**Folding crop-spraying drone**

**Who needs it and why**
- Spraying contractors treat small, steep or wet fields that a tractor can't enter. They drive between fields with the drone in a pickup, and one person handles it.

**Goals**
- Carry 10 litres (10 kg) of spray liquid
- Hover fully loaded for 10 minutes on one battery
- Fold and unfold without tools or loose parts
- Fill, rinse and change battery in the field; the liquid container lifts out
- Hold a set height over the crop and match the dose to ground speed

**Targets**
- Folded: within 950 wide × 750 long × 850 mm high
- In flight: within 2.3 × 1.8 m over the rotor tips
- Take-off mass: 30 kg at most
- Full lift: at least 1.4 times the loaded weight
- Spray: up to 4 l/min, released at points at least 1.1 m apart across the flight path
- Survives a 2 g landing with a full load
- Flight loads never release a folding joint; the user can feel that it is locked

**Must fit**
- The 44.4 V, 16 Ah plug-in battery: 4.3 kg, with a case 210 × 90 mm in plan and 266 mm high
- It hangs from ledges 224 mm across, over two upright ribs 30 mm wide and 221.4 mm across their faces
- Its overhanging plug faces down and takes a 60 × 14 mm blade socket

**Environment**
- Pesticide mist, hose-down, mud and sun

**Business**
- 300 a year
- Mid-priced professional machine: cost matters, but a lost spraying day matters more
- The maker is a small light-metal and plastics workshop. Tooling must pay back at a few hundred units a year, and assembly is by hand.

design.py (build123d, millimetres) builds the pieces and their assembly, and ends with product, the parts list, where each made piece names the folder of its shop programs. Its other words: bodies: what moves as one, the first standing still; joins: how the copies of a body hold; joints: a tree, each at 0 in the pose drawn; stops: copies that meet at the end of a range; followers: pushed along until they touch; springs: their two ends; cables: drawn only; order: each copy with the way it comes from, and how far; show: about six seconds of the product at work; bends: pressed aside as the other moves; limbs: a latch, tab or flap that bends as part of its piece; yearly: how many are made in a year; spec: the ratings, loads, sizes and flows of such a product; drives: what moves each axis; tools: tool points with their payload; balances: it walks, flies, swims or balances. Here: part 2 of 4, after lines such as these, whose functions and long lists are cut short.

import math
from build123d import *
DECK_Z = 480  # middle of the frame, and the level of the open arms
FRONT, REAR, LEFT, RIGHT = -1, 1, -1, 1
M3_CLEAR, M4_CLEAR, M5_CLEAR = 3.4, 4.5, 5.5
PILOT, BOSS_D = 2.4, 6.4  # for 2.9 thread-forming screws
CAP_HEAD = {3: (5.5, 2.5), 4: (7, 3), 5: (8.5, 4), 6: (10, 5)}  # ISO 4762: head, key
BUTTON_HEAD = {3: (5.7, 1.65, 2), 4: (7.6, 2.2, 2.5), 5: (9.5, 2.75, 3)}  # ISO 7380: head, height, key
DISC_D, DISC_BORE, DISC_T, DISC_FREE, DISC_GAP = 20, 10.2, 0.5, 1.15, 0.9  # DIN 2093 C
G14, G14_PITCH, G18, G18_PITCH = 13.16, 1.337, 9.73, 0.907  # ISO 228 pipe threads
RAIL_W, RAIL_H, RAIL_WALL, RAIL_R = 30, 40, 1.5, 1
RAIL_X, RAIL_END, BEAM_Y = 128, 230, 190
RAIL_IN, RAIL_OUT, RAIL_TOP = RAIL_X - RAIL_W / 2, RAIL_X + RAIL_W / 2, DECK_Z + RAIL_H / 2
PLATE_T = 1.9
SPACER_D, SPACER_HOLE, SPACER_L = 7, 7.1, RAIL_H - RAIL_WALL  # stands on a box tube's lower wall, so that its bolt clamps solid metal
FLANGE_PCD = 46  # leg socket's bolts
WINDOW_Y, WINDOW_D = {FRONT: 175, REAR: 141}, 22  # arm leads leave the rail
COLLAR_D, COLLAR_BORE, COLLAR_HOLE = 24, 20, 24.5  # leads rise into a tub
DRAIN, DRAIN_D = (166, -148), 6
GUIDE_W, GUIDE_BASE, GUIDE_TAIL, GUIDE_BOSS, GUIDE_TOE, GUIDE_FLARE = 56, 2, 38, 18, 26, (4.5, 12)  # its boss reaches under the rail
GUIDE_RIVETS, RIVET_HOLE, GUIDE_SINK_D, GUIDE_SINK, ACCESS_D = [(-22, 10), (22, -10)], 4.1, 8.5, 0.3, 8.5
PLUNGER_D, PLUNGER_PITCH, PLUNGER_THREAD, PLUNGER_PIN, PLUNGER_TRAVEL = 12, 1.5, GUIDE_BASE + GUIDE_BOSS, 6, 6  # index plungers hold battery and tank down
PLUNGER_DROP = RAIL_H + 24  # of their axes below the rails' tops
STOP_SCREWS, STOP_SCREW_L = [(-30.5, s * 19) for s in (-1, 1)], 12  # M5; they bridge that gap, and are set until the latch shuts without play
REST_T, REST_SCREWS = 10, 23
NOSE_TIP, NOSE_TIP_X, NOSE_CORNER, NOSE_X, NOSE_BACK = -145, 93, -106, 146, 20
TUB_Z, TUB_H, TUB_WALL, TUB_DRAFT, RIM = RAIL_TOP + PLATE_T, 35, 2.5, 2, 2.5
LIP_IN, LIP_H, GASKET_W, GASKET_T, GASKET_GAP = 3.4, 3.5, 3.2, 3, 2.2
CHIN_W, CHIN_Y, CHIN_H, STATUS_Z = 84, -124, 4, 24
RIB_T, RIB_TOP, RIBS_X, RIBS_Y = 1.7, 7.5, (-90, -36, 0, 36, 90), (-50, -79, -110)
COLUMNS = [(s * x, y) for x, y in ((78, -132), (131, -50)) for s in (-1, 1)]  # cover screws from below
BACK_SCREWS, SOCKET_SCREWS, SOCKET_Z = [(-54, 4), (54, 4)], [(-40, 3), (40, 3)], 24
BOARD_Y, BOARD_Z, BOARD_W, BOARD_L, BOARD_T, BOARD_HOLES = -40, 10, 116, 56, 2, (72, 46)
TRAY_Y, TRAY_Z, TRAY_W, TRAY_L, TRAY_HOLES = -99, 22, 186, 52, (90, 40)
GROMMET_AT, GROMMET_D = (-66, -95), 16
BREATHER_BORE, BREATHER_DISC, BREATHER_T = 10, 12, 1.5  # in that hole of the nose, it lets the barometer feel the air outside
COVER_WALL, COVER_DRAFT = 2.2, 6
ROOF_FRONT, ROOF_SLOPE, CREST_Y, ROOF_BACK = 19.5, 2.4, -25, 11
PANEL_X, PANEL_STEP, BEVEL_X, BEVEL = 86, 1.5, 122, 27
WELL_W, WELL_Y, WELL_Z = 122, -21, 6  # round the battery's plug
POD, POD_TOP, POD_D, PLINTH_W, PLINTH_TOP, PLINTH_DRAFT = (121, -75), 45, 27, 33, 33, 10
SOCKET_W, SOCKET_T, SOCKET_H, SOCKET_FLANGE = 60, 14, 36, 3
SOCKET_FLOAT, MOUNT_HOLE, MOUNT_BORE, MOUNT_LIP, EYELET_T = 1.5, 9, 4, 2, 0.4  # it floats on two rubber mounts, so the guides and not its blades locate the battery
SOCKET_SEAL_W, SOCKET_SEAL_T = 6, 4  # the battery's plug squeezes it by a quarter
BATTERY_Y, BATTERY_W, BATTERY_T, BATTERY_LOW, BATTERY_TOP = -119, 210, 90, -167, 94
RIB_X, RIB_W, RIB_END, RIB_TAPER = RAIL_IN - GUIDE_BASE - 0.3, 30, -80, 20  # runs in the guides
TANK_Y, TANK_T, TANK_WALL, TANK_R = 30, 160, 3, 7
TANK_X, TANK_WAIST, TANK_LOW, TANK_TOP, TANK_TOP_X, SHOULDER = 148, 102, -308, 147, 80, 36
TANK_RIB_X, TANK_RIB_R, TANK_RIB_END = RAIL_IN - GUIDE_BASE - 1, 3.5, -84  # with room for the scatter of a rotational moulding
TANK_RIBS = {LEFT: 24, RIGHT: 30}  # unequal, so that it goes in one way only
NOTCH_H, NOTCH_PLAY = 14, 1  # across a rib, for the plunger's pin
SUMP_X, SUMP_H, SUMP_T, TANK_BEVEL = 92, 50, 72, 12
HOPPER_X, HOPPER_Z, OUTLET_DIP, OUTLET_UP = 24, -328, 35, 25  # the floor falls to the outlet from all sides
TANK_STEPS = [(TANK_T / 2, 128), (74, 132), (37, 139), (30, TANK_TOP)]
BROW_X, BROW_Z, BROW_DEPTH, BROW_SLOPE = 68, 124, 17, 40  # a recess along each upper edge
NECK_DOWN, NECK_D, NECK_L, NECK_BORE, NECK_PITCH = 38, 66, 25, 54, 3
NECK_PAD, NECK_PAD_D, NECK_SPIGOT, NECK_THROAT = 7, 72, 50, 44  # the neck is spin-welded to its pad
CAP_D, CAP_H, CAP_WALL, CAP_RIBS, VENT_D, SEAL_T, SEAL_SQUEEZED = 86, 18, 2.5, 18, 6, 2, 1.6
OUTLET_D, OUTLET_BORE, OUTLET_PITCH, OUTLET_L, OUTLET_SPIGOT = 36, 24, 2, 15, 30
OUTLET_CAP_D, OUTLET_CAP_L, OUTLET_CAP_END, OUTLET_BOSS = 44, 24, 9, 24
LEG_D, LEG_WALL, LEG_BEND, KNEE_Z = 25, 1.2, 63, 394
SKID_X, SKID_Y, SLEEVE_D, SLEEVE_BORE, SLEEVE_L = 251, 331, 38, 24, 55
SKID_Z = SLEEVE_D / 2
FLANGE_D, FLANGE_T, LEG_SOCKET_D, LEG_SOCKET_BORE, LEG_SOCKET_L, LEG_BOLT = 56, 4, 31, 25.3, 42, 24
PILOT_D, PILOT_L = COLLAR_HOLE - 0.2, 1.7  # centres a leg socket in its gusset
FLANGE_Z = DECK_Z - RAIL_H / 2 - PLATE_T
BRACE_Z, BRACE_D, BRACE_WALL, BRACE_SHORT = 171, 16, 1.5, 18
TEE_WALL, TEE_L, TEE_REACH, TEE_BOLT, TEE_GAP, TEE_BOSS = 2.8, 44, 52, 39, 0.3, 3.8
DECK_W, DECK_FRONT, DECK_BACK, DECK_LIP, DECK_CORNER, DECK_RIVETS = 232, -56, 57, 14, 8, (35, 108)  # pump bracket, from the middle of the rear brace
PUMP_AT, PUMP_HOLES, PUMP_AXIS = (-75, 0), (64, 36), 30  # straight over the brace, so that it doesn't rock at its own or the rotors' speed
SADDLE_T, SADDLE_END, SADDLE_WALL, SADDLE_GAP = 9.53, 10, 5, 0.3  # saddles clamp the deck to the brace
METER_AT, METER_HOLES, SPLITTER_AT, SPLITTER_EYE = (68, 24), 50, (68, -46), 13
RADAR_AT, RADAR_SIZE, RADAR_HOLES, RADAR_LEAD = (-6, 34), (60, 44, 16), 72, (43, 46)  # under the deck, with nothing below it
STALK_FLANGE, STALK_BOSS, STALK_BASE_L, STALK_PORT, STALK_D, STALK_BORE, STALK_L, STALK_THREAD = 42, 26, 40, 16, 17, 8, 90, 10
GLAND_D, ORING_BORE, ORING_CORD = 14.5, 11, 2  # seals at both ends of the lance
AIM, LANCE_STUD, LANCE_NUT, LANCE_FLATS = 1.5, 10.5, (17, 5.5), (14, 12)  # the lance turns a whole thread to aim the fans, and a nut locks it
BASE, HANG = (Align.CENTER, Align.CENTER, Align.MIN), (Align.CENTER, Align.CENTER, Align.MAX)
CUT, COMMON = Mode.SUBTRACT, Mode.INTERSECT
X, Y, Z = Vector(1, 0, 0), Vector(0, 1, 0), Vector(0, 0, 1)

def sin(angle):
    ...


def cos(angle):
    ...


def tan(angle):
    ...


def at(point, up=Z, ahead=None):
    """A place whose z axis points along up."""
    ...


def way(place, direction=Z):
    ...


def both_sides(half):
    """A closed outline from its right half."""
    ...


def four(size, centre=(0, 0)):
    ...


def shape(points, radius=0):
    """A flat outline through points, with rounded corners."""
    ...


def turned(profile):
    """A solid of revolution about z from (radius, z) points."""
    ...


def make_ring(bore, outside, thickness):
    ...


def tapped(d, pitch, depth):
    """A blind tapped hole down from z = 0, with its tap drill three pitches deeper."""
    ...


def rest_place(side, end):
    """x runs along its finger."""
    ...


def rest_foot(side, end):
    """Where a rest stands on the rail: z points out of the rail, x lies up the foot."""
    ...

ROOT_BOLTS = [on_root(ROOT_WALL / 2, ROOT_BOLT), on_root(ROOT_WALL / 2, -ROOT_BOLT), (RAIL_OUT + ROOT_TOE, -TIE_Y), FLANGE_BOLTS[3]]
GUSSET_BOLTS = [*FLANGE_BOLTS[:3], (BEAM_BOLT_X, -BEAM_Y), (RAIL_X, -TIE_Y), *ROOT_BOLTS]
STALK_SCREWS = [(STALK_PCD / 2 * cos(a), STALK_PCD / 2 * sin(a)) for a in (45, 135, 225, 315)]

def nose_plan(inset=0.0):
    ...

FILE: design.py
def tub_body(inset):
    """The tub's outside moved in by inset, from the floor to the rim."""
    with BuildPart() as body:
        with BuildSketch(Plane.XY.offset(TUB_H)):
            add(nose_plan(RIM + inset))
        extrude(amount=inset - TUB_H, taper=TUB_DRAFT)
        with BuildSketch(Plane.XY.offset(inset)):  # raised chin
            with Locations((0, CHIN_Y + inset / 2)):
                Rectangle(CHIN_W + 8 + inset, 60, align=(Align.CENTER, Align.MAX))
        extrude(amount=CHIN_H, taper=45, mode=CUT)
    return body.part


def pilot(depth):
    """The cored hole for a thread-forming screw."""
    return turned([(0, 0), (PILOT / 2 + 0.05, 0), (PILOT / 2 - 0.05, -depth), (0, -depth)])


COLUMN_D, COLUMN_BORE, COLUMN_SEAT, COLUMN_TOP = 9.6, 6.2, TUB_H - 2, TUB_H + GASKET_GAP
COLLAR_L = PLATE_T + RAIL_WALL
TUB_BOLTS = [(s * x, y + BEAM_Y) for x, y in GUSSET_BOLTS[:2] + GUSSET_BOLTS[3:4] for s in (-1, 1)]
BACK_TOP, BACK_STEP = COLUMN_TOP + WELL_Z - COVER_WALL, 26  # posts under the cover's well, hollow from below up to the step
SOCKET_POST = SOCKET_Z - MOUNT_LIP - EYELET_T
TUB_POSTS = [(p, foot, top) for points, foot, top in ((four(BOARD_HOLES, (0, BOARD_Y)), 0, BOARD_Z), (four(TRAY_HOLES, (0, TRAY_Y)), 0, TRAY_Z), (SOCKET_SCREWS, 0, SOCKET_POST),
                                                     (BACK_SCREWS, BACK_STEP - 2, BACK_TOP)) for p in points]


def column(r, top):
    return turned([(0, 0), (r + top * tan(0.7), 0), (r, top), (0, top)])


def make_tub(drilled=True):
    with BuildPart() as ribs:
        with BuildSketch(Plane.XY.offset(1)):
            with Locations(*[(x, -12) for x in RIBS_X]):
                Rectangle(RIB_T, 140, align=(Align.CENTER, Align.MAX))
            with Locations(*[(0, y) for y in RIBS_Y]):
                Rectangle(2 * NOSE_X, RIB_T)
        extrude(amount=RIB_TOP - 1, taper=1.5)
        add(tub_body(TUB_WALL / 2), mode=COMMON)
    with BuildPart() as tub:
        add(tub_body(0))
        with BuildSketch(Plane.XY.offset(TUB_H)):
            add(nose_plan())
        extrude(amount=-RIM, taper=TUB_DRAFT)
        add(tub_body(TUB_WALL), mode=CUT)
        with BuildSketch(Plane.XY.offset(TUB_H)):  # lip that locates gasket and cover
            add(nose_plan(LIP_IN))
        extrude(amount=LIP_H, taper=TUB_DRAFT)
        with BuildSketch(Plane.XY.offset(TUB_H)):
            add(nose_plan(RIM + TUB_WALL))
        extrude(amount=LIP_H, taper=-TUB_DRAFT, mode=CUT)
        add(ribs.part)
        with Locations(*BACK_SCREWS):
            add(column(COLUMN_D / 2, BACK_STEP))
            add(column(COLUMN_BORE / 2 - 0.5, BACK_STEP - 2), mode=CUT)
        for point, foot, top in TUB_POSTS:
            with Locations((*point, foot + 1)):
                add(column(BOSS_D / 2, top - foot - 1))
            with Locations((*point, top)):
                add(pilot(top - foot - 2), mode=CUT)
        with Locations(*COLUMNS):
            add(column(COLUMN_D / 2, COLUMN_TOP))
            add(column(COLUMN_BORE / 2, COLUMN_SEAT), mode=CUT)
            Hole(M3_CLEAR / 2)
        with GridLocations(2 * RAIL_X, 0, 2, 1):  # collars that locate it on the rails and guard the leads
            add(turned([(0, 0), (COLLAR_D / 2, 0), (COLLAR_D / 2 - 0.15, -COLLAR_L), (0, -COLLAR_L)]))
            add(turned([(0, TUB_WALL), (COLLAR_BORE / 2 + 0.7, TUB_WALL), (COLLAR_BORE / 2 + 0.1, TUB_WALL - 0.6), (COLLAR_BORE / 2, -COLLAR_L), (0, -COLLAR_L)]), mode=CUT)
        with Locations(*[(*p, TUB_WALL) for p in TUB_BOLTS]):
            Hole(SPACER_HOLE / 2, TUB_WALL)
        with Locations(GROMMET_AT):
            Hole(GROMMET_D / 2, TUB_WALL)
        if drilled:
            with Locations(STATUS_PLACE):
                Cylinder(2.5, 12, mode=CUT)
    return tub.part


STATUS_PLACE = at((0, NOSE_TIP + RIM + TUB_WALL + (TUB_H - STATUS_Z + 3) * tan(TUB_DRAFT) + 1, STATUS_Z), -Y)


def make_collar_seal():
    """Soft resin, run in round the leads to fill a collar and keep spray out of the tub; drawn without their passages."""
    return turned([(0, TUB_WALL - 0.6), (COLLAR_BORE / 2 + 0.1, TUB_WALL - 0.6), (COLLAR_BORE / 2, -COLLAR_L), (0, -COLLAR_L)])


def make_cover_gasket():
    with BuildPart() as gasket:
        with BuildSketch():
            add(nose_plan())
            add(nose_plan(GASKET_W), mode=CUT)
        extrude(amount=GASKET_T)
    return gasket.part


def make_socket_gasket():
    with BuildPart() as gasket:
        with BuildSketch():
            RectangleRounded(SOCKET_W + 2 * SOCKET_SEAL_W, SOCKET_T + 2 * SOCKET_SEAL_W, 3)
            Rectangle(SOCKET_W - 0.4, SOCKET_T - 0.4, mode=CUT)
        extrude(amount=SOCKET_SEAL_T)
    return gasket.part


def cover_body(inset, pods):
    """The cover's outside moved in by inset: a shallow roof with a sunk panel, bevelled sides and a well for the battery's plug."""
    crest = ROOF_FRONT + (CREST_Y - NOSE_TIP) * tan(ROOF_SLOPE)
    with BuildPart() as body:
        extrude(nose_plan(inset), amount=30, taper=COVER_DRAFT)
        with BuildSketch(Plane((0, NOSE_TIP, ROOF_FRONT), x_dir=X, z_dir=(0, -cos(ROOF_SLOPE), -sin(ROOF_SLOPE)))):
            add(shape(both_sides([(BEVEL_X + 40, -60), (BEVEL_X + 40, PANEL_STEP - 40 * tan(BEVEL)), (BEVEL_X, PANEL_STEP), (PANEL_X + 6, PANEL_STEP), (PANEL_X, 0)])))
            if inset:
                offset(amount=-inset, kind=Kind.INTERSECTION)
        extrude(amount=200, both=True, mode=COMMON)
        split(bisect_by=Plane((0, CREST_Y, crest), z_dir=(0, crest - ROOF_BACK, NOSE_BACK - CREST_Y)).offset(-inset), keep=Keep.BOTTOM)
        with BuildSketch(Plane.XY.offset(WELL_Z - inset)):
            with Locations((0, WELL_Y - inset)):
                RectangleRounded(WELL_W + 2 * inset, 80, 4 + inset, align=(Align.CENTER, Align.MIN))
        extrude(amount=30, taper=-3, mode=CUT)
        if pods:
            r = POD_D / 2 - inset
            with BuildSketch(Plane.XY.offset(PLINTH_TOP - inset)):  # each antenna's dome stands on a square plinth
                with Locations(*both_sides([POD])):
                    RectangleRounded(PLINTH_W - 2 * inset, PLINTH_W - 2 * inset, 5 - inset)
            extrude(amount=ROOF_BACK - PLINTH_TOP + inset, taper=-PLINTH_DRAFT)
            with Locations(*both_sides([POD])):
                add(turned([(0, ROOF_FRONT), (r + 2, ROOF_FRONT), (r, POD_TOP - 2 - inset / 2), (r - 2 + inset / 2, POD_TOP - inset), (0, POD_TOP - inset)]))
    return body.part


def make_cover(nose):
    with BuildPart() as bosses:
        with Locations(*COLUMNS):
            add(turned([(0, 0), (BOSS_D / 2, 0), (BOSS_D / 2 + 30 * tan(0.7), 30), (0, 30)]))
        add(cover_body(COVER_WALL / 2, False), mode=COMMON)
    with BuildPart() as cover:
        add(cover_body(0, nose))
        add(cover_body(COVER_WALL, nose), mode=CUT)
        add(bosses.part)
        with Locations(*COLUMNS):
            add(pilot(17.5), rotation=(180, 0, 0), mode=CUT)
        with Locations(*[(*p, WELL_Z) for p in BACK_SCREWS]):
            Hole(M3_CLEAR / 2, COVER_WALL)
        if nose:
            with Locations((0, SOCKET_SCREWS[0][1], WELL_Z)):
                Box(SOCKET_W + 2 * SOCKET_FLOAT, SOCKET_T + 2 * SOCKET_FLOAT, COVER_WALL, align=HANG, mode=CUT)
    return cover.part


def make_nose_cover():
    return make_cover(True)


def make_tail_cover():
    return make_cover(False)


def tray_outline():
    with BuildSketch() as outline:
        RectangleRounded(TRAY_W, TRAY_L, 6)
    return outline.sketch


def make_tray():
    with BuildPart() as tray:
        extrude(tray_outline(), amount=PLATE_T)
        with Locations(*four(TRAY_HOLES)):
            Hole(M3_CLEAR / 2)
    return tray.part


MOTOR_PLUGS_Y, AUX_PLUG_Y, MAIN_PADS = (18, 0), -17, (14, 13)  # on the board, from its middle
MAIN_PITCH, MAIN_SLOT = 7, 4.4  # each pole's two leads stand in one slot
MOUTH_X, BOARD_CORNER = BOARD_W / 2 + 5, 3
XT60_PINS, XT30_PINS = (15.35, 3.6, 2.7), (14.05, 2.5, 1.9)  # behind the socket's mouth, beside its middle, hole


def make_distribution_board():
    with BuildPart() as board:
        with BuildSketch():
            RectangleRounded(BOARD_W, BOARD_L, BOARD_CORNER)
        extrude(amount=BOARD_T)
        with Locations(*four(BOARD_HOLES)):
            Hole(1.6)
        with BuildSketch():
            with Locations(*both_sides([MAIN_PADS])):
                SlotCenterToCenter(MAIN_PITCH, MAIN_SLOT)
        extrude(amount=BOARD_T, mode=CUT)
        for rows, (behind, pole, d) in ((MOTOR_PLUGS_Y, XT60_PINS), ([AUX_PLUG_Y], XT30_PINS)):
            with Locations(*[(0, y) for y in rows]), GridLocations(2 * (MOUTH_X - behind), 2 * pole, 2, 2):
                Hole(d / 2)
    return board.part


# ---- Electrics, bought

XT60, XT30 = (15.5, 8.2), (10.2, 5.2)  # across the poles, and high
PLUG_IN, PLUG_OUT, SOCKET_L = 7, 9, 17


def keyed(size, inset=0.0):
    """The section of a two-pole power plug: two corners are cut, so it fits one way."""
    w, h = size[0] / 2 - inset, size[1] / 2 - inset
    return shape([(-w, -h), (w - h / 2, -h), (w, -h / 2), (w, h / 2), (w - h / 2, h), (-w, h)])


def make_power_socket(size):
    with BuildPart() as socket:
        extrude(keyed(size), amount=-SOCKET_L)
        extrude(keyed(size, 0.8), amount=-PLUG_IN, mode=CUT)
    return socket.part


def make_power_plug(size):
    with BuildPart() as plug:
        extrude(keyed(size), amount=PLUG_OUT)
        extrude(keyed(size, 0.78), amount=-PLUG_IN)  # grips in its socket
    return plug.part


CONTACTS, CONTACT_PITCH, CONTACT_T, CONTACT_H, HORN_T, HORN_LEAD = 12, 4.4, 1.5, 12, 3.6, 6
HORN_X = (SOCKET_W - HORN_T) / 2


def make_battery_socket():
    """A tapered horn at each end lines it up with the plug before the blades touch."""
    body, blade = SOCKET_H - CONTACT_H, CONTACT_T / 2
    with BuildPart() as socket:
        Box(SOCKET_W, SOCKET_T, body, align=BASE)
        Box(2 * SOCKET_SCREWS[1][0] + SOCKET_T, SOCKET_T, SOCKET_FLANGE, align=BASE)
        with BuildSketch(Plane.XZ):  # six blades for each pole
            with GridLocations(CONTACT_PITCH, 0, CONTACTS, 1):
                add(shape(both_sides([(blade, body), (blade, SOCKET_H - 1.5), (blade / 3, SOCKET_H)])))
        extrude(amount=SOCKET_T / 2 - 2, both=True)
        for side in (LEFT, RIGHT):
            with Locations((side * HORN_X, 0, body)):
                Box(HORN_T, SOCKET_T, CONTACT_H, align=BASE)
            extrude(socket.faces().filter_by(Plane.XY).sort_by_distance((side * HORN_X, 0, SOCKET_H))[0], amount=HORN_LEAD, taper=13)
        with GridLocations(2 * SOCKET_SCREWS[1][0], 0, 2, 1):
            Hole(MOUNT_HOLE / 2)
    return socket.part


def make_mount_eyelet():
    """Two meet inside a mount, so that its screw tightens on metal."""
    r, bore, length = MOUNT_BORE / 2, MOUNT_BORE / 2 - EYELET_T, MOUNT_LIP + SOCKET_FLANGE / 2
    return turned([(bore, EYELET_T), (5.5, EYELET_T), (5.5, 0), (r, 0), (r, -length), (bore, -length)])


CONTROLLER, POWER_MODULE, RECEIVER, POSITION_UNIT, SPRAY_HUB = (73, 46, 18), (35, 50, 14), (38, 50, 13), (60, 40, 12), (62, 44, 16)
CONTROLLER_PORTS = [7 * k for k in range(-4, 5)]
MODULE_X, PORT_L = 70, 4


def make_module(size, ports):
    """A cased unit with its plugged leads; ports: (x, y) of each plug, half way up."""
    with BuildPart() as module:
        with BuildSketch():
            RectangleRounded(*size[:2], 4)
        extrude(amount=size[2])
        chamfer(module.edges().group_by(Axis.Z)[-1], 1)
        with Locations(*[(*p, size[2] / 2) for p in ports]):
            Box(6, 2 * PORT_L, 6)
    return module.part


def make_flight_controller():
    return make_module(CONTROLLER, [(x, CONTROLLER[1] / 2) for x in CONTROLLER_PORTS])


def make_power_module():
    return make_module(POWER_MODULE, [(x, POWER_MODULE[1] / 2) for x in (-9, 9)])


def make_receiver():
    return make_module(RECEIVER, [(x, RECEIVER[1] / 2) for x in (-9, 9)])


def make_position_unit():
    return make_module(POSITION_UNIT, [(x, POSITION_UNIT[1] / 2) for x in (-20, 10, 20)])


HUB_PORTS = (-21, -7, 7, 21)


def make_spray_hub():
    with BuildPart() as hub:
        add(make_module(SPRAY_HUB, [*[(x, -SPRAY_HUB[1] / 2) for x in HUB_PORTS], *[(x, SPRAY_HUB[1] / 2) for x in (-14, 14)]]))
        with BuildSketch():
            RectangleRounded(BOARD_HOLES[0] + 10, BOARD_HOLES[1] + 10, 4)
        extrude(amount=BOARD_T)
        with Locations(*four(BOARD_HOLES)):
            Hole(M3_CLEAR / 2)
    return hub.part


def make_radar():
    with BuildPart() as radar:
        with BuildSketch():
            SlotOverall(RADAR_HOLES + 10, 16)
        extrude(amount=FOOT_T)
        with BuildSketch():
            RectangleRounded(*RADAR_SIZE[:2], 5)
        extrude(amount=RADAR_SIZE[2], taper=4)
        with GridLocations(RADAR_HOLES, 0, 2, 1):
            Hole(M4_CLEAR / 2)
    return radar.part


def make_satellite_antenna():
    return turned([(0, 0), (8, 0), (9, -1), (9, -20), (3, -20), (3, -24), (0, -24)])


WHIP_REACH, WHIP_L, WHIP_LEAN = 16, 160, -6


def make_whip_antenna():
    """It hangs by a lug under one bolt."""
    with BuildPart() as whip:
        with BuildSketch():
            SlotCenterPoint((WHIP_REACH / 2, 0), (0, 0), 12)
        extrude(amount=-2)
        with Locations(Pos(WHIP_REACH, 0, -1) * Rot(X=WHIP_LEAN)):
            add(turned([(0, 0), (5.5, 0), (5.5, -18), (6.5, -22), (6.5, 2 - WHIP_L), (5, -WHIP_L), (0, -WHIP_L)]))
        Hole(M4_CLEAR / 2)
    return whip.part


def make_status_lamp():
    with BuildPart() as lamp:
        Cylinder(2.5, 8.6, align=BASE)
        fillet(lamp.edges().group_by(Axis.Z)[-1], 2.4)
        Cylinder(2.9, 1, align=BASE)
        Box(3, 0.5, 4, align=HANG)
    return lamp.part


def make_grommet(hole, bore, panel, blind=False):
    r, bore, lip = hole / 2, bore / 2, min(hole / 4, 2)
    centre = [(bore, panel + lip), (bore, 1), (0, 1), (0, 0), (bore, 0)] if blind else [(bore, panel + lip)]
    return turned([*centre, (bore, -lip), (r, -lip), (r + lip / 2, 0), (r, 0), (r, panel), (r + lip, panel), (r + lip - 0.5, panel + lip)])


TAIL_LEADS = [(2.5, (2.2, 2.2)), (2.5, (-2.6, 1.8)), (4, (0.5, -2.6))]  # radar, flow meter and pump: diameter, and place in the grommet


def make_pierced_grommet():
    with BuildPart() as grommet:
        add(make_grommet(GROMMET_D, 12, TUB_WALL, blind=True))
        for d, point in TAIL_LEADS:
            with Locations(point):
                Hole(d / 2)
    return grommet.part


def make_breather_body():
    """A rubber plug with a groove for its porous disc, which faces down and lies back from the mouth."""
    with BuildPart() as body:
        add(make_grommet(GROMMET_D, BREATHER_BORE, TUB_WALL))
        Cylinder(BREATHER_DISC / 2, BREATHER_T, align=BASE, mode=CUT)
    return body.part


def make_breather_disc():
    with BuildPart() as disc:
        Cylinder(BREATHER_DISC / 2, BREATHER_T, align=BASE)
    return disc.part


HANDLE_SCREWS, HANDLE_T = (-80, 80), 6
PLUG_Y, PLUG_Z = SOCKET_SCREWS[0][1] - BEAM_Y - BATTERY_Y, 48
LID_H, LID_SEAM, FLUTE_X, FLUTE_W = 32, 0.8, 97, 8


def make_battery():
    x, y, top = BATTERY_W / 2, BATTERY_T / 2, BATTERY_TOP
    with BuildPart() as battery:
        with BuildSketch(Plane.XZ):
            add(shape(both_sides([(x - 26, BATTERY_LOW), (x - 24, BATTERY_LOW - 5), (x, BATTERY_LOW - 5), (x, top - 28), (x + 3, top - 6), (x + 3, top), (60, top), (56, top - 4)])))
        extrude(amount=y, both=True)
        with BuildSketch(Plane.XY.offset(BATTERY_LOW - 5)):
            RectangleRounded(BATTERY_W + 6, BATTERY_T, 9)
        extrude(amount=300, mode=COMMON)
        with BuildSketch(Plane.XY.offset(top - LID_H)):  # seam under the lid
            Rectangle(2 * BATTERY_W, 2 * BATTERY_T)
            RectangleRounded(BATTERY_W - 2 * LID_SEAM, BATTERY_T - 2 * LID_SEAM, 11, mode=CUT)
        extrude(amount=-LID_SEAM, mode=CUT)
        with Locations(*[(*p, top) for p in four((2 * FLUTE_X, BATTERY_T))]):  # flutes down the lid's corners
            Box(FLUTE_W, 8, LID_H, align=HANG, mode=CUT)
        with BuildSketch(Plane.XY.offset(top - 4)):  # hollow for the fingers under the handle
            RectangleRounded(108, 56, 10)
        extrude(amount=-3, taper=30, mode=CUT)
        with BuildSketch(Plane.XY.offset(RIB_END)) as ribs:  # they run in the guides, and their tapered ends push the plunger back
            Rectangle(2 * RIB_X, RIB_W)
        extrude(amount=-RIB_END)
        extrude(ribs.sketch, amount=-RIB_TAPER, taper=18)
        with Locations(*[at((side * RIB_X, 0, -PLUNGER_DROP), X * side) for side in (LEFT, RIGHT)]):
            Hole(PLUNGER_PIN / 2 + 0.6, PLUNGER_TRAVEL + 1)
        Box(2 * RAIL_IN - 2, GUIDE_W - 4, 14, align=BASE)  # ledges
        with BuildSketch(Plane.XY.offset(PLUG_Z)):  # overhanging plug
            add(shape(both_sides([(57, 1 - y), (57, PLUG_Y - 2), (42, PLUG_Y - 17)])))
        extrude(amount=39)
        chamfer(battery.faces().filter_by(Plane.XY).filter_by_position(Axis.Z, PLUG_Z + 38, PLUG_Z + 40)[0].edges().filter_by_position(Axis.Y, -100, -y - 1), 7)
        with BuildSketch(Plane.XZ.offset(y)):  # its lower corners are cut away
            for side in (LEFT, RIGHT):
                add(shape([(side * 42, PLUG_Z), (side * 60, PLUG_Z), (side * 60, PLUG_Z + 22)]))
        extrude(amount=BATTERY_T, mode=CUT)
        with BuildSketch(Plane.XZ.offset(17 - PLUG_Y)):  # sunk panel in its face
            add(shape(both_sides([(31, PLUG_Z), (24, PLUG_Z + 27)])))
        extrude(amount=-1, mode=CUT)
        with Locations((0, PLUG_Y - 6, PLUG_Z + 39)):  # recess with the button of its charge gauge
            Box(38, 24, 8, align=HANG, mode=CUT)
            with Locations((0, 1, -8)):
                Box(31, 10, 10, align=BASE)
        with Locations((0, PLUG_Y, PLUG_Z)):  # it grips the blades by their flanks, and stays 1 off their tips, so the ledges carry the weight
            deep = TUB_Z + SOCKET_Z + SOCKET_H + 1 - RAIL_TOP - PLUG_Z
            Box(SOCKET_W + 0.3, SOCKET_T + 0.3, deep - CONTACT_H, align=BASE, mode=CUT)
            with GridLocations(2 * HORN_X, 0, 2, 1):
                Box(HORN_T + 0.3, SOCKET_T + 0.3, deep + HORN_LEAD, align=BASE, mode=CUT)
            with GridLocations(CONTACT_PITCH, 0, CONTACTS, 1):
                Box(CONTACT_T, SOCKET_T - 3, deep, align=BASE, mode=CUT)
        with BuildSketch(Plane((0, PLUG_Y, PLUG_Z))):  # lead-in
            Rectangle(SOCKET_W + 3, SOCKET_T + 3)
        extrude(amount=2, taper=40, mode=CUT)
        with Locations((-94, -24, top)):  # power button
            Cylinder(7, 1.5, align=BASE)
        with Locations(*[(x, 0, top) for x in HANDLE_SCREWS]):
            Hole(2, 9)  # M4
    return battery.part


def make_battery_handle():
    with BuildPart() as handle:
        with BuildSketch(Plane.XZ):
            with BuildLine():
                ThreePointArc((-68, 0.5), (0, 22), (68, 0.5))
                ThreePointArc((-68, 4.2), (0, 25), (68, 4.2))
                Line((-68, 0.5), (-68, 4.2))
                Line((68, 0.5), (68, 4.2))
            make_face()
        extrude(amount=10, both=True)
        with GridLocations(154, 0, 2, 1):
            Box(26, 24, HANDLE_T, align=BASE)
        with Locations(*[(x, 0) for x in HANDLE_SCREWS]):
            Hole(M4_CLEAR / 2)
    return handle.part


# ---- Tank

def neck_place(side):
    return at((side * (TANK_TOP_X + NECK_DOWN * cos(SHOULDER)), 0, TANK_TOP - NECK_DOWN * sin(SHOULDER)), (side * sin(SHOULDER), 0, cos(SHOULDER)))


OUTLET_SEAT = at((0, OUTLET_UP * sin(OUTLET_DIP), HOPPER_Z + OUTLET_UP * cos(OUTLET_DIP)), (0, cos(OUTLET_DIP), -sin(OUTLET_DIP)), X)
OUTLET_PLACE = OUTLET_SEAT * Pos(0, 0, OUTLET_L)


def tank_ribs(inset):
    """They run in the guides. The tapered end of each pushes its plunger back, until the pin drops in above the lower half."""
    root, tip, ledge = TANK_WAIST - 2 * TANK_R, TANK_RIB_X, -PLUNGER_DROP - PLUNGER_PIN / 2 - NOTCH_PLAY
    upper = [(root, TANK_R + 3), (tip, TANK_R + 3), (tip, ledge + NOTCH_H), (root, ledge + NOTCH_H)]
    lower = [(root, ledge), (tip, ledge), (tip, TANK_RIB_END), (root, TANK_RIB_END - (tip - root) / tan(20))]
    ribs, r = [], TANK_RIB_R - inset / 2  # the melt gathers in their corners
    for side, width in TANK_RIBS.items():
        for outline in (upper, lower):
            with BuildPart() as core:
                with BuildSketch(Plane.XZ):
                    add(shape([(side * x, z) for x, z in outline]))
                    offset(amount=-inset - r, kind=Kind.INTERSECTION)
                extrude(amount=width / 2 - inset - r, both=True)
            ribs.append(offset(core.part, amount=r, kind=Kind.ARC, mode=Mode.PRIVATE))
    return ribs


def tank_body(inset):
    """The tank's outside, moved in by inset: a faceted core, grown by the radius of its edges."""
    eave, half, grown = TANK_TOP - (TANK_X - TANK_TOP_X) * tan(SHOULDER), TANK_T / 2, TANK_R * tan(45 - BROW_SLOPE / 2)
    with BuildPart() as core:
        with BuildSketch(Plane.XZ):
            add(shape(both_sides([(HOPPER_X, HOPPER_Z - 1), (SUMP_X, TANK_LOW), (TANK_WAIST, TANK_LOW + SUMP_H), (TANK_WAIST, 0), (TANK_X, 0), (TANK_X, eave), (TANK_TOP_X, TANK_TOP)])))
            offset(amount=-TANK_R, kind=Kind.INTERSECTION)
        extrude(amount=half, both=True)
        with BuildSketch(Plane.YZ):
            add(shape([*both_sides([(SUMP_T / 2, TANK_LOW), (half, -RAIL_H), *TANK_STEPS[:-1], (TANK_STEPS[-1][0], TANK_TOP + 1)]), (0, HOPPER_Z)]))
            offset(amount=-TANK_R, kind=Kind.INTERSECTION)
        extrude(amount=TANK_X, both=True, mode=COMMON)
        with BuildSketch(Plane.XY.offset(BROW_Z - TANK_R)):
            with GridLocations(0, 2 * TANK_T, 1, 2):
                Rectangle(2 * (BROW_X + grown), TANK_T + 2 * (BROW_DEPTH + grown))
        extrude(amount=TANK_TOP - BROW_Z, taper=-BROW_SLOPE, mode=CUT)
        split(bisect_by=Plane(OUTLET_SEAT).offset(-TANK_R), keep=Keep.BOTTOM)
        for side in (LEFT, RIGHT):
            for end in (FRONT, REAR):  # bevels round the shoulders
                for edge, out in (((side * TANK_X, end * half, 0), X * side), ((side * TANK_X, end * half, eave), way(neck_place(side)))):
                    split(bisect_by=Plane(edge, z_dir=out + Y * end).offset(-TANK_BEVEL * sin(45) - TANK_R), keep=Keep.BOTTOM)
    r, top, bevel, flare = NECK_PAD_D / 2 - inset, NECK_PAD - inset, 1.5 - inset / 3, inset / 2
    with BuildPart() as body:
        add(offset(core.part, amount=TANK_R - inset, kind=Kind.ARC, mode=Mode.PRIVATE))
        with Locations(neck_place(LEFT), neck_place(RIGHT)):  # pads for the necks
            add(turned([(0, -14), (r + 2 * flare, -14), (r + 2 * flare, -inset - flare), (r, flare - inset), (r, top - bevel), (r - bevel, top), (0, top)]))
        add(tank_ribs(inset))
        if inset:  # the wall keeps its thickness round the roots of ribs and shoulders
            flanks = body.edges().filter_by(lambda e: TANK_WAIST - 0.01 < abs(e.center().X) + inset < TANK_RIB_X + 0.01)
            ribs = flanks.filter_by(lambda e: abs(e.center().X) + inset < TANK_WAIST + 0.01 and abs(e.center().Y) < TANK_RIBS[RIGHT] / 2)
            fillet(ribs.filter_by_position(Axis.Z, 2 * TANK_RIB_END, 0) + flanks.filter_by_position(Axis.Z, inset - 0.01, inset + 0.01), inset)
    return body.part


TANK_MOUTHS = [*[(neck_place(side) * Pos(0, 0, NECK_PAD), NECK_SPIGOT) for side in (LEFT, RIGHT)], (OUTLET_SEAT, OUTLET_SPIGOT)]


def make_tank():
    with BuildPart() as tank:
        add(tank_body(0))
        add(tank_body(TANK_WALL), mode=CUT)
        for place, d in TANK_MOUTHS:
            with Locations(place):
                Cylinder(d / 2, 2 * TANK_WALL, align=HANG, mode=CUT)
    return tank.part


def threaded_socket(d, length, spigot, bore):
    """Threaded all along from its mouth at z = 0, with a spigot through the tank's wall; bore: (radius, z) from the mouth down."""
    return turned([*reversed(bore), (d / 2 - 1.5, 0), (d / 2, -1.5), (d / 2, -length), (spigot / 2, -length), (spigot / 2, -length - TANK_WALL)])


FILLER_L = NECK_L - NECK_PAD
FILLER_BORE = [(NECK_BORE / 2, 0), (NECK_BORE / 2, 8 - FILLER_L), (NECK_THROAT / 2, 3 - FILLER_L), (NECK_THROAT / 2, -FILLER_L - TANK_WALL)]
SPOUT_BORE = [(OUTLET_BORE / 2, 0), (OUTLET_BORE / 2, -OUTLET_L - TANK_WALL)]


def make_filler_neck():
    return threaded_socket(NECK_D, FILLER_L, NECK_SPIGOT, FILLER_BORE)


def make_outlet_spout():
    return threaded_socket(OUTLET_D, OUTLET_L, OUTLET_SPIGOT, SPOUT_BORE)


CAP_SKIRT, CAP_CORE, UNDERCUT = CAP_H - CAP_WALL, NECK_D - 1.082 * NECK_PITCH, 4


def make_tank_cap(threaded=True):
    """Its origin lies on the seal. The inner skirt is moulded with stock for the neck's thread, M66 x 3."""
    r, bore, lean = CAP_D / 2 - 1, NECK_D / 2, CAP_H * tan(2)
    with BuildPart() as cap:
        add(turned([(0, CAP_WALL), (r - lean - 1.5, CAP_WALL), (r - lean, CAP_WALL - 1.5), (r, -CAP_SKIRT), (r - 2, -CAP_SKIRT), (r - lean - 2, 0),
                    (bore + 3.3, 0), (bore + 3.1, -CAP_SKIRT), (bore - 1.7, -CAP_SKIRT), (bore - 1.9, 0), (0, 0)]))
        with PolarLocations(r - 0.6, CAP_RIBS):
            add(turned([(0, -CAP_SKIRT), (1.6, -CAP_SKIRT), (1, 0), (0, 0)]))
        Hole(VENT_D / 2)
        if threaded:
            Cylinder(bore, CAP_SKIRT, align=HANG, mode=CUT)
            Cylinder(bore + 0.1, UNDERCUT, align=HANG, mode=CUT)  # it keeps the seal behind the thread
    return cap.part


def make_vent_valve():
    """A duckbill that lets air in and no liquid out."""
    r = VENT_D / 2
    return turned([(0, -9), (0.5, -9), (r - 0.3, -2), (r + 0.6, 0), (r, 0), (r, CAP_WALL), (r + 1.5, CAP_WALL), (r + 1.2, CAP_WALL + 0.8), (r - 1, CAP_WALL + 0.8), (r - 1, -2), (0, -8.4)])


def make_cap_seal():
    return make_ring(NECK_BORE - 1, NECK_D - 0.5, SEAL_T)


def make_outlet_seal():
    return make_ring(OUTLET_BORE + 1, OUTLET_D - 1, SEAL_T)


UNDERCUT_D = OUTLET_D + 0.5


def make_outlet_cap():
    """M36 x 2 on the tank's outlet, G1/4 through for the fitting and the strainer."""
    r, boss, deep = OUTLET_CAP_D / 2, OUTLET_BOSS / 2, OUTLET_CAP_END - OUTLET_CAP_L
    return turned([(G14 / 2, OUTLET_CAP_END + 6), (boss - 1, OUTLET_CAP_END + 6), (boss, OUTLET_CAP_END + 5), (boss, OUTLET_CAP_END - 3), (r - 1, OUTLET_CAP_END - 3), (r, OUTLET_CAP_END - 4), (r, deep),
                   (OUTLET_D / 2, deep), (OUTLET_D / 2, -UNDERCUT), (UNDERCUT_D / 2, -UNDERCUT), (UNDERCUT_D / 2, 0), (G14 / 2, 0)])


def make_strainer():
    with BuildPart() as strainer:
        add(turned([(4, -6), (G14 / 2, -6), (G14 / 2, 0), (10, 0), (10, 44), (0, 44), (0, 42), (9, 42), (9, 3), (4, 3)]))
        with Locations(*[at((0, 0, z), d) for z in (12, 23, 34) for d in (X, Y)]):
            Cylinder(4, 22, mode=CUT)  # windows of the gauze
    return strainer.part


# ---- Landing gear

LEG_TOP, KNEE, FOOT = Vector(RAIL_X, -BEAM_Y, FLANGE_Z - FLANGE_T), Vector(RAIL_X, -BEAM_Y, KNEE_Z), Vector(SKID_X, -SKID_Y, SKID_Z)
LEG_WAY = (FOOT - KNEE).normalized()
BRACE_END = KNEE + LEG_WAY * ((BRACE_Z - KNEE_Z) / LEG_WAY.Z)
TEE_NORMAL = LEG_WAY.cross(X).normalized()
TEE_ANGLE = LEG_WAY.get_angle(X)


def aft(point):
    return Vector(point.X, -point.Y, point.Z)


HOOP = [LEG_TOP, KNEE, FOOT, aft(FOOT), aft(KNEE), aft(LEG_TOP)]
HOOP_HOLES = [(Vector(RAIL_X, -BEAM_Y, FLANGE_Z - LEG_BOLT), X), (BRACE_END, TEE_NORMAL)]
HOOP_HOLES += [(aft(p), aft(d)) for p, d in HOOP_HOLES]


def bent_tube(path, d, bore):
    with BuildPart() as tube:
        with BuildSketch(Plane(path @ 0, z_dir=path % 0)):
            Circle(d / 2)
            Circle(bore / 2, mode=CUT)
        sweep(path=path)
    return tube.part

def hoop_line():
    edges, start = [], HOOP[0]
    for before, corner, after in zip(HOOP, HOOP[1:], HOOP[2:]):
        into, out = (corner - before).normalized(), (after - corner).normalized()
        cut = LEG_BEND * tan(into.get_angle(out) / 2)
        edges += [Edge.make_line(start, corner - into * cut), Edge.make_tangent_arc(corner - into * cut, into, corner + out * cut)]
        start = corner + out * cut
    return [*edges, Edge.make_line(start, HOOP[-1])]


def make_leg_hoop():
    with BuildPart() as hoop:
        add(bent_tube(Wire(hoop_line()), LEG_D, LEG_D - 2 * LEG_WALL))
        with Locations(*[at(p, d) for p, d in HOOP_HOLES]):
            Cylinder(M4_CLEAR / 2, LEG_D + 2, mode=CUT)
    return hoop.part


def make_skid_sleeve(end):
    """Foam tube, pushed round the bend at the foot."""
    bend = hoop_line()[3].trim(0.45, 1)
    sleeve = bent_tube(Wire([bend, Edge.make_line(bend @ 1, bend @ 1 + Y * SLEEVE_L)]), SLEEVE_D, SLEEVE_BORE)
    return sleeve if end == FRONT else mirror(sleeve, Plane.XZ)


def make_leg_socket():
    r, bore = LEG_SOCKET_D / 2, LEG_SOCKET_BORE / 2
    with BuildPart() as socket:
        add(turned([(0, PILOT_L), (PILOT_D / 2 - 0.5, PILOT_L), (PILOT_D / 2, PILOT_L - 0.5), (PILOT_D / 2, 0), (FLANGE_D / 2, 0), (FLANGE_D / 2, -FLANGE_T), (r + 1, -FLANGE_T), (r, -FLANGE_T - 1), (r, 1 - LEG_SOCKET_L), (r - 1, -LEG_SOCKET_L),
                    (bore + 0.6, -LEG_SOCKET_L), (bore, 0.6 - LEG_SOCKET_L), (bore, -FLANGE_T), (0, -FLANGE_T)]))
        with PolarLocations(FLANGE_PCD / 2, 4):
            Hole(M4_CLEAR / 2)
        with Locations(at((0, 0, -LEG_BOLT), X)):
            Cylinder(M4_CLEAR / 2, LEG_SOCKET_D + 2, mode=CUT)
    return socket.part


BRACE_HALF = BRACE_END.X - BRACE_SHORT
BRACKET_RIVETS = [s * x for s in (-1, 1) for x in DECK_RIVETS]


def brace_holes(end):
    """Mouth, direction, diameter and depth. The brace lies along x as it is fitted; the rear one also carries the pump."""
    normal = TEE_NORMAL if end == FRONT else aft(TEE_NORMAL)
    bolts = [(X * s * (BRACE_END.X - TEE_BOLT) + normal * BRACE_D / 2, -normal, M4_CLEAR, BRACE_D) for s in (-1, 1)]
    return bolts + [(X * x + Z * BRACE_D / 2, -Z, RIVET_HOLE, 2 * BRACE_WALL) for x in BRACKET_RIVETS if end == REAR]


def make_brace(end):
    with BuildPart() as brace:
        with BuildSketch(Plane.YZ):
            Circle(BRACE_D / 2)
            Circle(BRACE_D / 2 - BRACE_WALL, mode=CUT)
        extrude(amount=BRACE_HALF, both=True)
        for mouth, along, d, depth in brace_holes(end):
            with Locations(at(mouth, along)):
                Cylinder(d / 2, depth, align=BASE, mode=CUT)
    return brace.part


def make_front_brace():
    return make_brace(FRONT)


def make_rear_brace():
    return make_brace(REAR)


TEE_SEATS = ((0, LEG_D / 2 + TEE_BOSS + 0.5), (TEE_BOLT, BRACE_D / 2 + TEE_BOSS))


def tee_tubes(hand, grow):
    """Leg and brace as they lie in a tee, grown by a wall: x runs along the brace from the leg's axis."""
    with BuildPart() as tubes:
        for place, d, start, end in ((at((0, 0, 0), (-cos(TEE_ANGLE), hand * sin(TEE_ANGLE), 0), Z), LEG_D, -TEE_L / 2, TEE_L / 2), (at((0, 0, 0), X, Z), BRACE_D, 0, TEE_REACH)):
            r = d / 2 + grow
            with Locations(place * Rot(Z=180)):
                add(turned([(0, start), (r - grow, start), (r, start + grow / 4), (r, end - grow / 4), (r - grow, end), (0, end)] if grow > 1 else
                           [(0, start and start - 5), (r, start and start - 5), (r, end + 5), (0, end + 5)]))
    return tubes.part


def make_tee_half(hand):
    with BuildPart() as half:
        add(tee_tubes(hand, TEE_WALL))
        for x, seat in TEE_SEATS:
            with Locations((x, 0, 0)):
                add(turned([(0, seat), (4.8, seat), (5.6, seat - 6), (0, seat - 6)]))
        add(tee_tubes(hand, 0), mode=CUT)
        split(bisect_by=Plane.XY.offset(TEE_GAP))
        with Locations(*[(x, 0) for x, _ in TEE_SEATS]):
            Hole(M4_CLEAR / 2)
    return half.part


def make_left_tee_half():
    return make_tee_half(LEFT)


def make_right_tee_half():
    return make_tee_half(RIGHT)


# ---- Spray system

DECK_BEND, SADDLE_PITCH = 2.5, PUMP_HOLES[0]
SADDLES_X = (PUMP_AT[0] - PUMP_HOLES[1] / 2, PUMP_AT[0] + PUMP_HOLES[1] / 2, DECK_RIVETS[1])  # the pump's own screws draw up the first two
SADDLE_SCREWS = [(x, s * SADDLE_PITCH / 2) for x in SADDLES_X for s in (-1, 1)]
METER_SCREWS = [*[(METER_AT[0] + s * METER_HOLES / 2, METER_AT[1]) for s in (-1, 1)], (SPLITTER_AT[0] + SPLITTER_EYE, SPLITTER_AT[1] + SPLITTER_EYE)]
RADAR_SCREWS = [(RADAR_AT[0] + s * RADAR_HOLES / 2, RADAR_AT[1]) for s in (-1, 1)]
DECK_HOLES = [*[(*p, M4_CLEAR) for p in (*SADDLE_SCREWS, *METER_SCREWS, *RADAR_SCREWS)], *[(x, 0, RIVET_HOLE) for x in BRACKET_RIVETS], (*RADAR_LEAD, DRAIN_D)]


def make_pump_bracket():
    """A deck that lies along the rear brace, with a lip folded down in front. The origin is on top of the brace."""
    outer = DECK_FRONT - PLATE_T
    with BuildPart() as bracket:
        with BuildSketch(Plane.YZ) as section:
            add(shape([(DECK_BACK, 0), (DECK_FRONT, 0), (DECK_FRONT, -DECK_LIP), (outer, -DECK_LIP), (outer, PLATE_T), (DECK_BACK, PLATE_T)]))
            fillet(section.vertices().sort_by_distance((DECK_FRONT, 0, 0))[0], DECK_BEND)
            fillet(section.vertices().sort_by_distance((outer, PLATE_T, 0))[0], DECK_BEND + PLATE_T)
        extrude(amount=DECK_W / 2, both=True)
        fillet(bracket.edges().filter_by(Axis.Z).group_by(Axis.Y)[-1], DECK_CORNER)
        for x, y, d in DECK_HOLES:
            with Locations((x, y)):
                Hole(d / 2)
    return bracket.part


SADDLE_TOP = BRACE_D / 2 - SADDLE_GAP


def saddle_outline():
    """Round the brace's axis; its wings stop short of the deck."""
    end, low = SADDLE_PITCH / 2 + 5, SADDLE_TOP - SADDLE_END
    with BuildSketch() as outline:
        add(shape(both_sides([(BRACE_D / 2, -BRACE_D / 2 - SADDLE_WALL), (end - 10, low), (end, low), (end, SADDLE_TOP)]), 1.5))
        with Locations((0, BRACE_D / 2)):
            SlotCenterToCenter(BRACE_D, BRACE_D, rotation=90, mode=CUT)
    return outline.sketch


SADDLE_TAPS = [at((s * SADDLE_PITCH / 2, SADDLE_TOP, SADDLE_T / 2), Y) for s in (-1, 1)]


def make_saddle():
    with BuildPart() as saddle:
        extrude(saddle_outline(), amount=SADDLE_T)
        with Locations(*SADDLE_TAPS):
            Hole(2)  # M4
    return saddle.part


PUMP_PORT_Y, PUMP_PORT_X, PUMP_PORT_Z, PUMP_BACK, FOOT_T = -42, 44, 52, 36, 3


def make_pump_body():
    """Motor can, crank case and diaphragm head. Its push-in ports take the 10 mm suction hose at -x and the 8 mm delivery hose at +x."""
    with BuildPart() as pump:
        with BuildSketch():
            RectangleRounded(PUMP_HOLES[0] + 12, PUMP_HOLES[1] + 12, 5)
        extrude(amount=FOOT_T)
        Box(30, 40, 10, align=BASE)
        with Locations(at((0, PUMP_BACK, PUMP_AXIS), -Y)):
            Cylinder(24, 58, align=BASE)
        with BuildSketch(Plane((0, PUMP_PORT_Y, 6))):
            RectangleRounded(50, 44, 8)
        extrude(amount=58)
        with Locations(at((0, PUMP_PORT_Y, PUMP_PORT_Z), X)):
            Cylinder(8, 2 * PUMP_PORT_X)
            Cylinder(SUCTION_D / 2 + 0.1, PUMP_PORT_X, align=HANG, mode=CUT)
            Cylinder(HOSE_D / 2 + 0.1, PUMP_PORT_X, align=BASE, mode=CUT)
        with Locations(at((0, 32, PUMP_AXIS), -Y)):  # rooms of rotor and eccentric
            Cylinder(17.5, 42, align=BASE, mode=CUT)
            Cylinder(4.05, 10, mode=CUT)
            Cylinder(4.05, 88, align=BASE, mode=CUT)
        with Locations(at((0, PUMP_PORT_Y, PUMP_AXIS), -Y)):
            Cylinder(12, 14, mode=CUT)
        with Locations(*four(PUMP_HOLES)):
            Hole(M4_CLEAR / 2)
    return pump.part


def make_pump_rotor():
    with BuildPart() as rotor:
        add(turned([(0, -3.5), (4, -3.5), (4, 0.05), (17, 0.05), (17, 41.95), (4, 41.95), (4, 87), (0, 87)]))
        with Locations((1.5, 0, 32 - PUMP_PORT_Y)):
            Cylinder(9, 10)  # eccentric
    return rotor.part


METER_PORT, SPLITTER_PORT, PORT_Z, HOSE_D, SUCTION_D = 26, 23, 12, 8, 10


def make_flow_meter():
    """A paddle wheel between two push-in ports."""
    with BuildPart() as meter:
        with BuildSketch():
            SlotOverall(METER_HOLES + 12, 14)
        extrude(amount=FOOT_T)
        Cylinder(19, 2 * PORT_Z, align=BASE)
        with Locations(at((0, 0, PORT_Z), Y)):
            Cylinder(7, 2 * METER_PORT)
            Cylinder(HOSE_D / 2 + 0.1, 2 * METER_PORT, mode=CUT)
        with GridLocations(METER_HOLES, 0, 2, 1):
            Hole(M4_CLEAR / 2)
    return meter.part


def make_hose_tee():
    with BuildPart() as tee:
        Box(SPLITTER_EYE + 6, SPLITTER_EYE + 6, FOOT_T, align=Align.MIN)
        Box(14, 14, PORT_Z, align=BASE)
        for d, mode in ((14.4, Mode.ADD), (HOSE_D + 0.2, CUT)):
            with Locations(at((0, 0, PORT_Z), X)):
                Cylinder(d / 2, 2 * SPLITTER_PORT, mode=mode)
            with Locations(at((0, 0, PORT_Z), Y)):
                Cylinder(d / 2 - 0.05, SPLITTER_PORT, align=BASE, mode=mode)
        with Locations((SPLITTER_EYE, SPLITTER_EYE)):
            Hole(M4_CLEAR / 2)
    return tee.part


def make_push_in_fitting(tube, thread, thread_l, hexagon, height):
    with BuildPart() as fitting:
        with BuildSketch():
            RegularPolygon(hexagon / 2, 6, major_radius=False)
        extrude(amount=5)
        add(turned([(0, -thread_l), (thread / 2 - 0.6, -thread_l), (thread / 2, 0.6 - thread_l), (thread / 2, 0), (hexagon / 2 - 0.1, 0), (hexagon / 2 - 0.1, height - 2.5), (tube / 2 + 1, height - 2.5),
                    (tube / 2 + 1, height - 1.4), (tube / 2 + 2, height - 1.4), (tube / 2 + 2, height), (0, height)]))
        Hole(tube * 0.375)
        with Locations((0, 0, 3)):
            Cylinder(tube / 2 + 0.1, height, align=BASE, mode=CUT)
    return fitting.part


SMALL_FITTING, LARGE_FITTING = (8, G18, 6, 14, 21), (10, G14, 7, 17, 24)
STALK_TAP, STALK_FLAT, PORT_TAP, PORT_SEAT, RELIEF, RELIEF_D = STALK_THREAD + 2, STALK_BOSS / 2 - 2, 8, 18, 2.5, 11.2


def make_stalk_base():
    """Under the motor: the hose enters at the side (G1/8), and the lance screws in below (G1/4), against an O-ring."""
    r = STALK_BOSS / 2
    with BuildPart() as base:
        add(turned([(0, 0), (STALK_FLANGE / 2, 0), (STALK_FLANGE / 2, -FLANGE_T), (r, -FLANGE_T), (r, 2 - STALK_BASE_L), (r - 2, -STALK_BASE_L), (0, -STALK_BASE_L)]))
        with Locations(at((0, 0, -STALK_BASE_L), -Z)):
            add(tapped(G14, G14_PITCH, STALK_TAP), mode=CUT)
            Hole(3, STALK_BASE_L - STALK_PORT + 6)
            Cylinder(GLAND_D / 2, RELIEF, align=HANG, mode=CUT)
        with Locations(at((-STALK_FLAT, 0, -STALK_PORT), -X)):
            Cylinder(PORT_SEAT / 2, 4, align=BASE, mode=CUT)  # seat of the fitting
            add(tapped(G18, G18_PITCH, PORT_TAP), mode=CUT)
        with Locations(*STALK_SCREWS):
            Hole(M3_CLEAR / 2)
    return base.part


def make_lance():
    """A tube with G1/4 at both ends. The upper thread goes on behind its seal, for the lock nut."""
    r, crest, relief = STALK_D / 2, G14 / 2, RELIEF_D / 2
    end = [(STALK_BORE / 2, STALK_THREAD), (crest - 1, STALK_THREAD), (crest, STALK_THREAD - 1), (crest, RELIEF), (relief, RELIEF)]
    stud = [(relief, -AIM), (crest, -AIM), (crest, RELIEF - LANCE_STUD), (relief, RELIEF - LANCE_STUD), (relief, -LANCE_STUD)]
    with BuildPart() as lance:
        add(turned([*end, *stud, (r, -LANCE_STUD), (r, -STALK_L), (relief, -STALK_L), *[(x, -STALK_L - z) for x, z in reversed(end)]]))
        with Locations((0, 0, -LANCE_STUD)), GridLocations(0, LANCE_FLATS[0] + 4, 1, 2):
            Box(STALK_D, 4, LANCE_FLATS[1], align=HANG, mode=CUT)  # spanner flats
    return lance.part


def make_lance_nut():
    with BuildPart() as nut:
        with BuildSketch():
            RegularPolygon(LANCE_NUT[0] / 2, 6, major_radius=False)
        extrude(amount=LANCE_NUT[1])
        Hole(G14 / 2)
    return nut.part


def make_lance_seal():
    with BuildPart() as seal:
        Torus((ORING_BORE + ORING_CORD) / 2, ORING_CORD / 2)
    return seal.part


NOZZLE_L, NOZZLE_FORK, NOZZLE_BRANCH = 42, 36, 44


def make_nozzle_head():
    """Y body with an anti-drip valve, two bayonet caps and two flat-fan tips."""
    branches = [Pos(0, 0, 6 - NOZZLE_L) * Rot(X=s * NOZZLE_FORK) for s in (-1, 1)]
    with BuildPart() as head:
        add(turned([(0, 0), (11, 0), (13, -2), (13, -12), (19, -15), (19, 5 - NOZZLE_L), (13, -NOZZLE_L), (0, -NOZZLE_L)]))
        with Locations(at((0, 0, -26), -X)):
            add(turned([(0, 0), (9, 0), (9, 18), (12, 18), (12, 28), (10, 30), (0, 30)]))
        with Locations(*branches):
            add(turned([(0, 0), (8, 0), (8, 17 - NOZZLE_BRANCH), (13, 17 - NOZZLE_BRANCH), (13, 2 - NOZZLE_BRANCH), (11, -NOZZLE_BRANCH), (4, -NOZZLE_BRANCH), (3, -4 - NOZZLE_BRANCH), (0, -4 - NOZZLE_BRANCH)]))
        Hole(G14 / 2, STALK_TAP)
        Hole(GLAND_D / 2, RELIEF)
        Hole(3, NOZZLE_L - 3)
        with Locations(*branches):
            Cylinder(1.2, NOZZLE_BRANCH + 4, align=HANG, mode=CUT)
    return head.part


def make_cable_tie(d):
    """Round a tube of diameter d and the hose beside it, on +x."""
    reach = (d + HOSE_D) / 2 + 0.4
    with BuildPart() as tie:
        with BuildSketch():
            for grow, mode in ((1.2, Mode.ADD), (0, CUT)):
                big, small = d / 2 + grow, HOSE_D / 2 + 0.4 + grow
                c = (big - small) / reach
                s = math.sqrt(1 - c * c)
                add(shape([(big * c, big * s), (big * c, -big * s), (reach + small * c, -small * s), (reach + small * c, small * s)]), mode=mode)
                Circle(big, mode=mode)
                with Locations((reach, 0)):
                    Circle(small, mode=mode)
        extrude(amount=1.8, both=True)
        with Locations((0, d / 2 + 3, 0)):
            Box(5, 4.5, 6)
    return tie.part


# ---- Standard parts

def make_screw(d, length, head, key, key_depth):
    """head: its (radius, z) outline from the shank to the top."""
    with BuildPart() as screw:
        add(turned([(0, -length), (d * 0.38, -length), (d / 2, d * 0.12 - length), *head, (0, head[-1][1])]))
        with BuildSketch(Plane.XY.offset(head[-1][1])):
            RegularPolygon(key / 2, 6, major_radius=False)
        extrude(amount=-key_depth, mode=CUT)
    return screw.part


def make_cap_screw(d, length):
    head, key = CAP_HEAD[d]
    return make_screw(d, length, [(d / 2, 0), (head / 2, 0), (head / 2, 0.9 * d), (head * 0.45, d)], key, 0.55 * d)


def make_button_screw(d, length):
    head, high, key = BUTTON_HEAD[d]
    return make_screw(d, length, [(d / 2, 0), (head / 2, 0), (head / 2, 0.15 * high), (head * 0.45, 0.4 * high), (head * 0.35, 0.8 * high), (key * 0.62, high)], key, 0.6 * high)


def blind_rivet(head, grip):
    """As set, with the stump of its mandrel."""
    return turned([(0, -0.5), (1.2, -0.5), *head, (2, -grip), (2.6, -grip), (2.9, -grip - 1.6), (2.1, -grip - 4), (1.8, -grip - 5), (0, -grip - 5.6)])


def make_countersunk_rivet(guide):
    return blind_rivet([(1.2, 0.25), (4.2, 0.15), (4.2, -0.03), (2, -1.35)], guide[1] - GUIDE_SINK + RAIL_WALL)


def make_dome_rivet():
    return blind_rivet([(1.2, 1.7), (2.8, 1.4), (4.2, 0.6), (4.2, 0), (2, 0)], PLATE_T + BRACE_WALL + 0.55)  # its bulb seats on the tube's curve


def make_stop_screw():
    return make_screw(5, STOP_SCREW_L, [(2.5, -0.4), (2.1, 0)], 2.5, 3)


def make_disc_spring():
    """Unloaded, hanging by its outer edge."""
    return turned([(DISC_D / 2, 0), (DISC_D / 2, -DISC_T), (DISC_BORE / 2, -DISC_FREE), (DISC_BORE / 2, DISC_T - DISC_FREE)])


def make_tapping_screw(length):
    with BuildPart() as screw:
        add(turned([(0, -length), (0.3, -length), (1.45, 2.3 - length), (1.45, 0), (2.75, 0), (2.75, 1.4), (1.8, 2.4), (0, 2.4)]))
        with Locations((0, 0, 2.4)), PolarLocations(0, 2, angular_range=180):
            Box(2.8, 0.7, 1.3, align=HANG, mode=CUT)
    return screw.part


def make_lock_nut():
    with BuildPart() as nut:
        with BuildSketch():
            RegularPolygon(3.5, 6, major_radius=False)
        extrude(amount=3.2)
        add(turned([(0, 3.2), (3.3, 3.2), (2.8, 5), (0, 5)]))
        Hole(2)
    return nut.part


# ---- Copies, in the order in which they are fitted

PLACES, BODIES, JOINS, ORDER = {}, {"frame": []}, [], []
JOINTS, STOPS, DRIVES, LIMBS, FOLLOWERS, SPRINGS, BENDS = [], [], [], [], [], [], []
CORNERS = {"front left": (LEFT, FRONT), "front right": (RIGHT, FRONT), "rear left": (LEFT, REAR), "rear right": (RIGHT, REAR)}
FLIP = Rot(X=180)


def copy(piece, place, body="frame"):
    PLACES.setdefault(piece, []).append(place)
    BODIES.setdefault(body, []).append(f"{piece}-{len(PLACES[piece])}")
    return BODIES[body][-1]


def put(names, source, travel, steps=ORDER):
    steps.append({"put": names, "from": source, "travel": travel})


def fit(piece, places, travel=30, source=None, body="frame", steps=ORDER, joined=None):
    """Copies that go in along their own z axis, or from source; joined: (copy, how)."""
    places = places if isinstance(places, list) else [places]
    names = [copy(piece, place, body) for place in places]
    put(names, way(places[0]) if source is None else source, travel, steps)
    JOINS.extend([name, *joined] for name in names if joined)
    return names if len(names) > 1 else names[0]


def bolt(piece, places, grips, travel=None, **where):
    """Screws through to lock nuts; the places are those of the heads."""
    fit(piece, places, travel or int(piece.rpartition("x")[2]) + 4, **where)
    fit("Lock nut M4", [place * Pos(0, 0, -grip) * FLIP for place, grip in zip(places, grips)], 16, **where)


def joint(name, kind, on, moves, place, axis, **more):
    JOINTS.append({"name": name, "type": kind, "on": on, "moves": moves, "at": place.position, "axis": way(place, axis), **more})


def corner(side, end):
    """From the right front corner to any other."""
    return Pos(0, 0, DECK_Z) * Rot(180 * (end == REAR), 180 * (side == LEFT), 0)


def on_deck(side, end, point, z):
    return Pos(side * point[0], -end * point[1], z)


# Frame: each rail is fitted out aside, and the frame is squared and bolted on a flat jig
GUSSET_Z = (RAIL_H + PLATE_T) / 2
gussets = fit("Gusset", [Pos(0, 0, -GUSSET_Z) * corner(*c) for c in CORNERS.values()], source=Z)
fit("Aerial grommet", Pos(*DRAIN, FLANGE_Z), 10, joined=(gussets[1], "snap"))
RAILS, GUIDES, RESTS, ROOTS = {}, {}, {}, {}


def spacers(corners, points, steps):
    fit("Spacer", [on_deck(*c, p, RAIL_TOP - SPACER_L) for c in corners for p in points], 45, steps=steps)


def guide_place(side, y):
    return at((side * RAIL_IN, y, DECK_Z), X * -side, Y * -side)


for side, hand in ((LEFT, "Left"), (RIGHT, "Right")):
    rail = RAILS[side] = copy(f"{hand} rail", Pos(side * RAIL_X, 0, DECK_Z))
    steps = [{"put": [rail]}]
    fit("Window bush", [at((side * RAIL_OUT, end * WINDOW_Y[end], DECK_Z), X * side, -Z) for end in (FRONT, REAR)], 10, steps=steps, joined=(rail, "snap"))
    for end, name in ((FRONT, "Front arm rest"), (REAR, "Rear arm rest")):
        fit("Rail plug", at((side * RAIL_X, end * RAIL_END, DECK_Z), Y * end, X), 16, steps=steps, joined=(rail, "press"))
        RESTS[side, end] = fit(name, rest_place(side, end), source=X * side, steps=steps)
        fit("Button screw M4x12", [rest_foot(side, end) * Pos(s * REST_SCREWS / 2, 0, -RAIL_WALL) * FLIP for s in (-1, 1)], 44, steps=steps)
    spacers([(side, FRONT), (side, REAR)], [p for p in GUSSET_BOLTS[:5] if p[0] > RAIL_IN], steps)
    ORDER.append({"group": rail + " fitted out", "steps": steps})
    put([f"@{rail} fitted out"], Z, 90)
for end in (FRONT, REAR):
    fit("Cross beam", Pos(0, end * BEAM_Y, DECK_Z), 50)
    spacers([(LEFT, end), (RIGHT, end)], [p for p in GUSSET_BOLTS[:5] if p[0] < RAIL_IN], ORDER)
WHIP_BOLT = ((RIGHT, FRONT), ROOT_BOLTS[0])
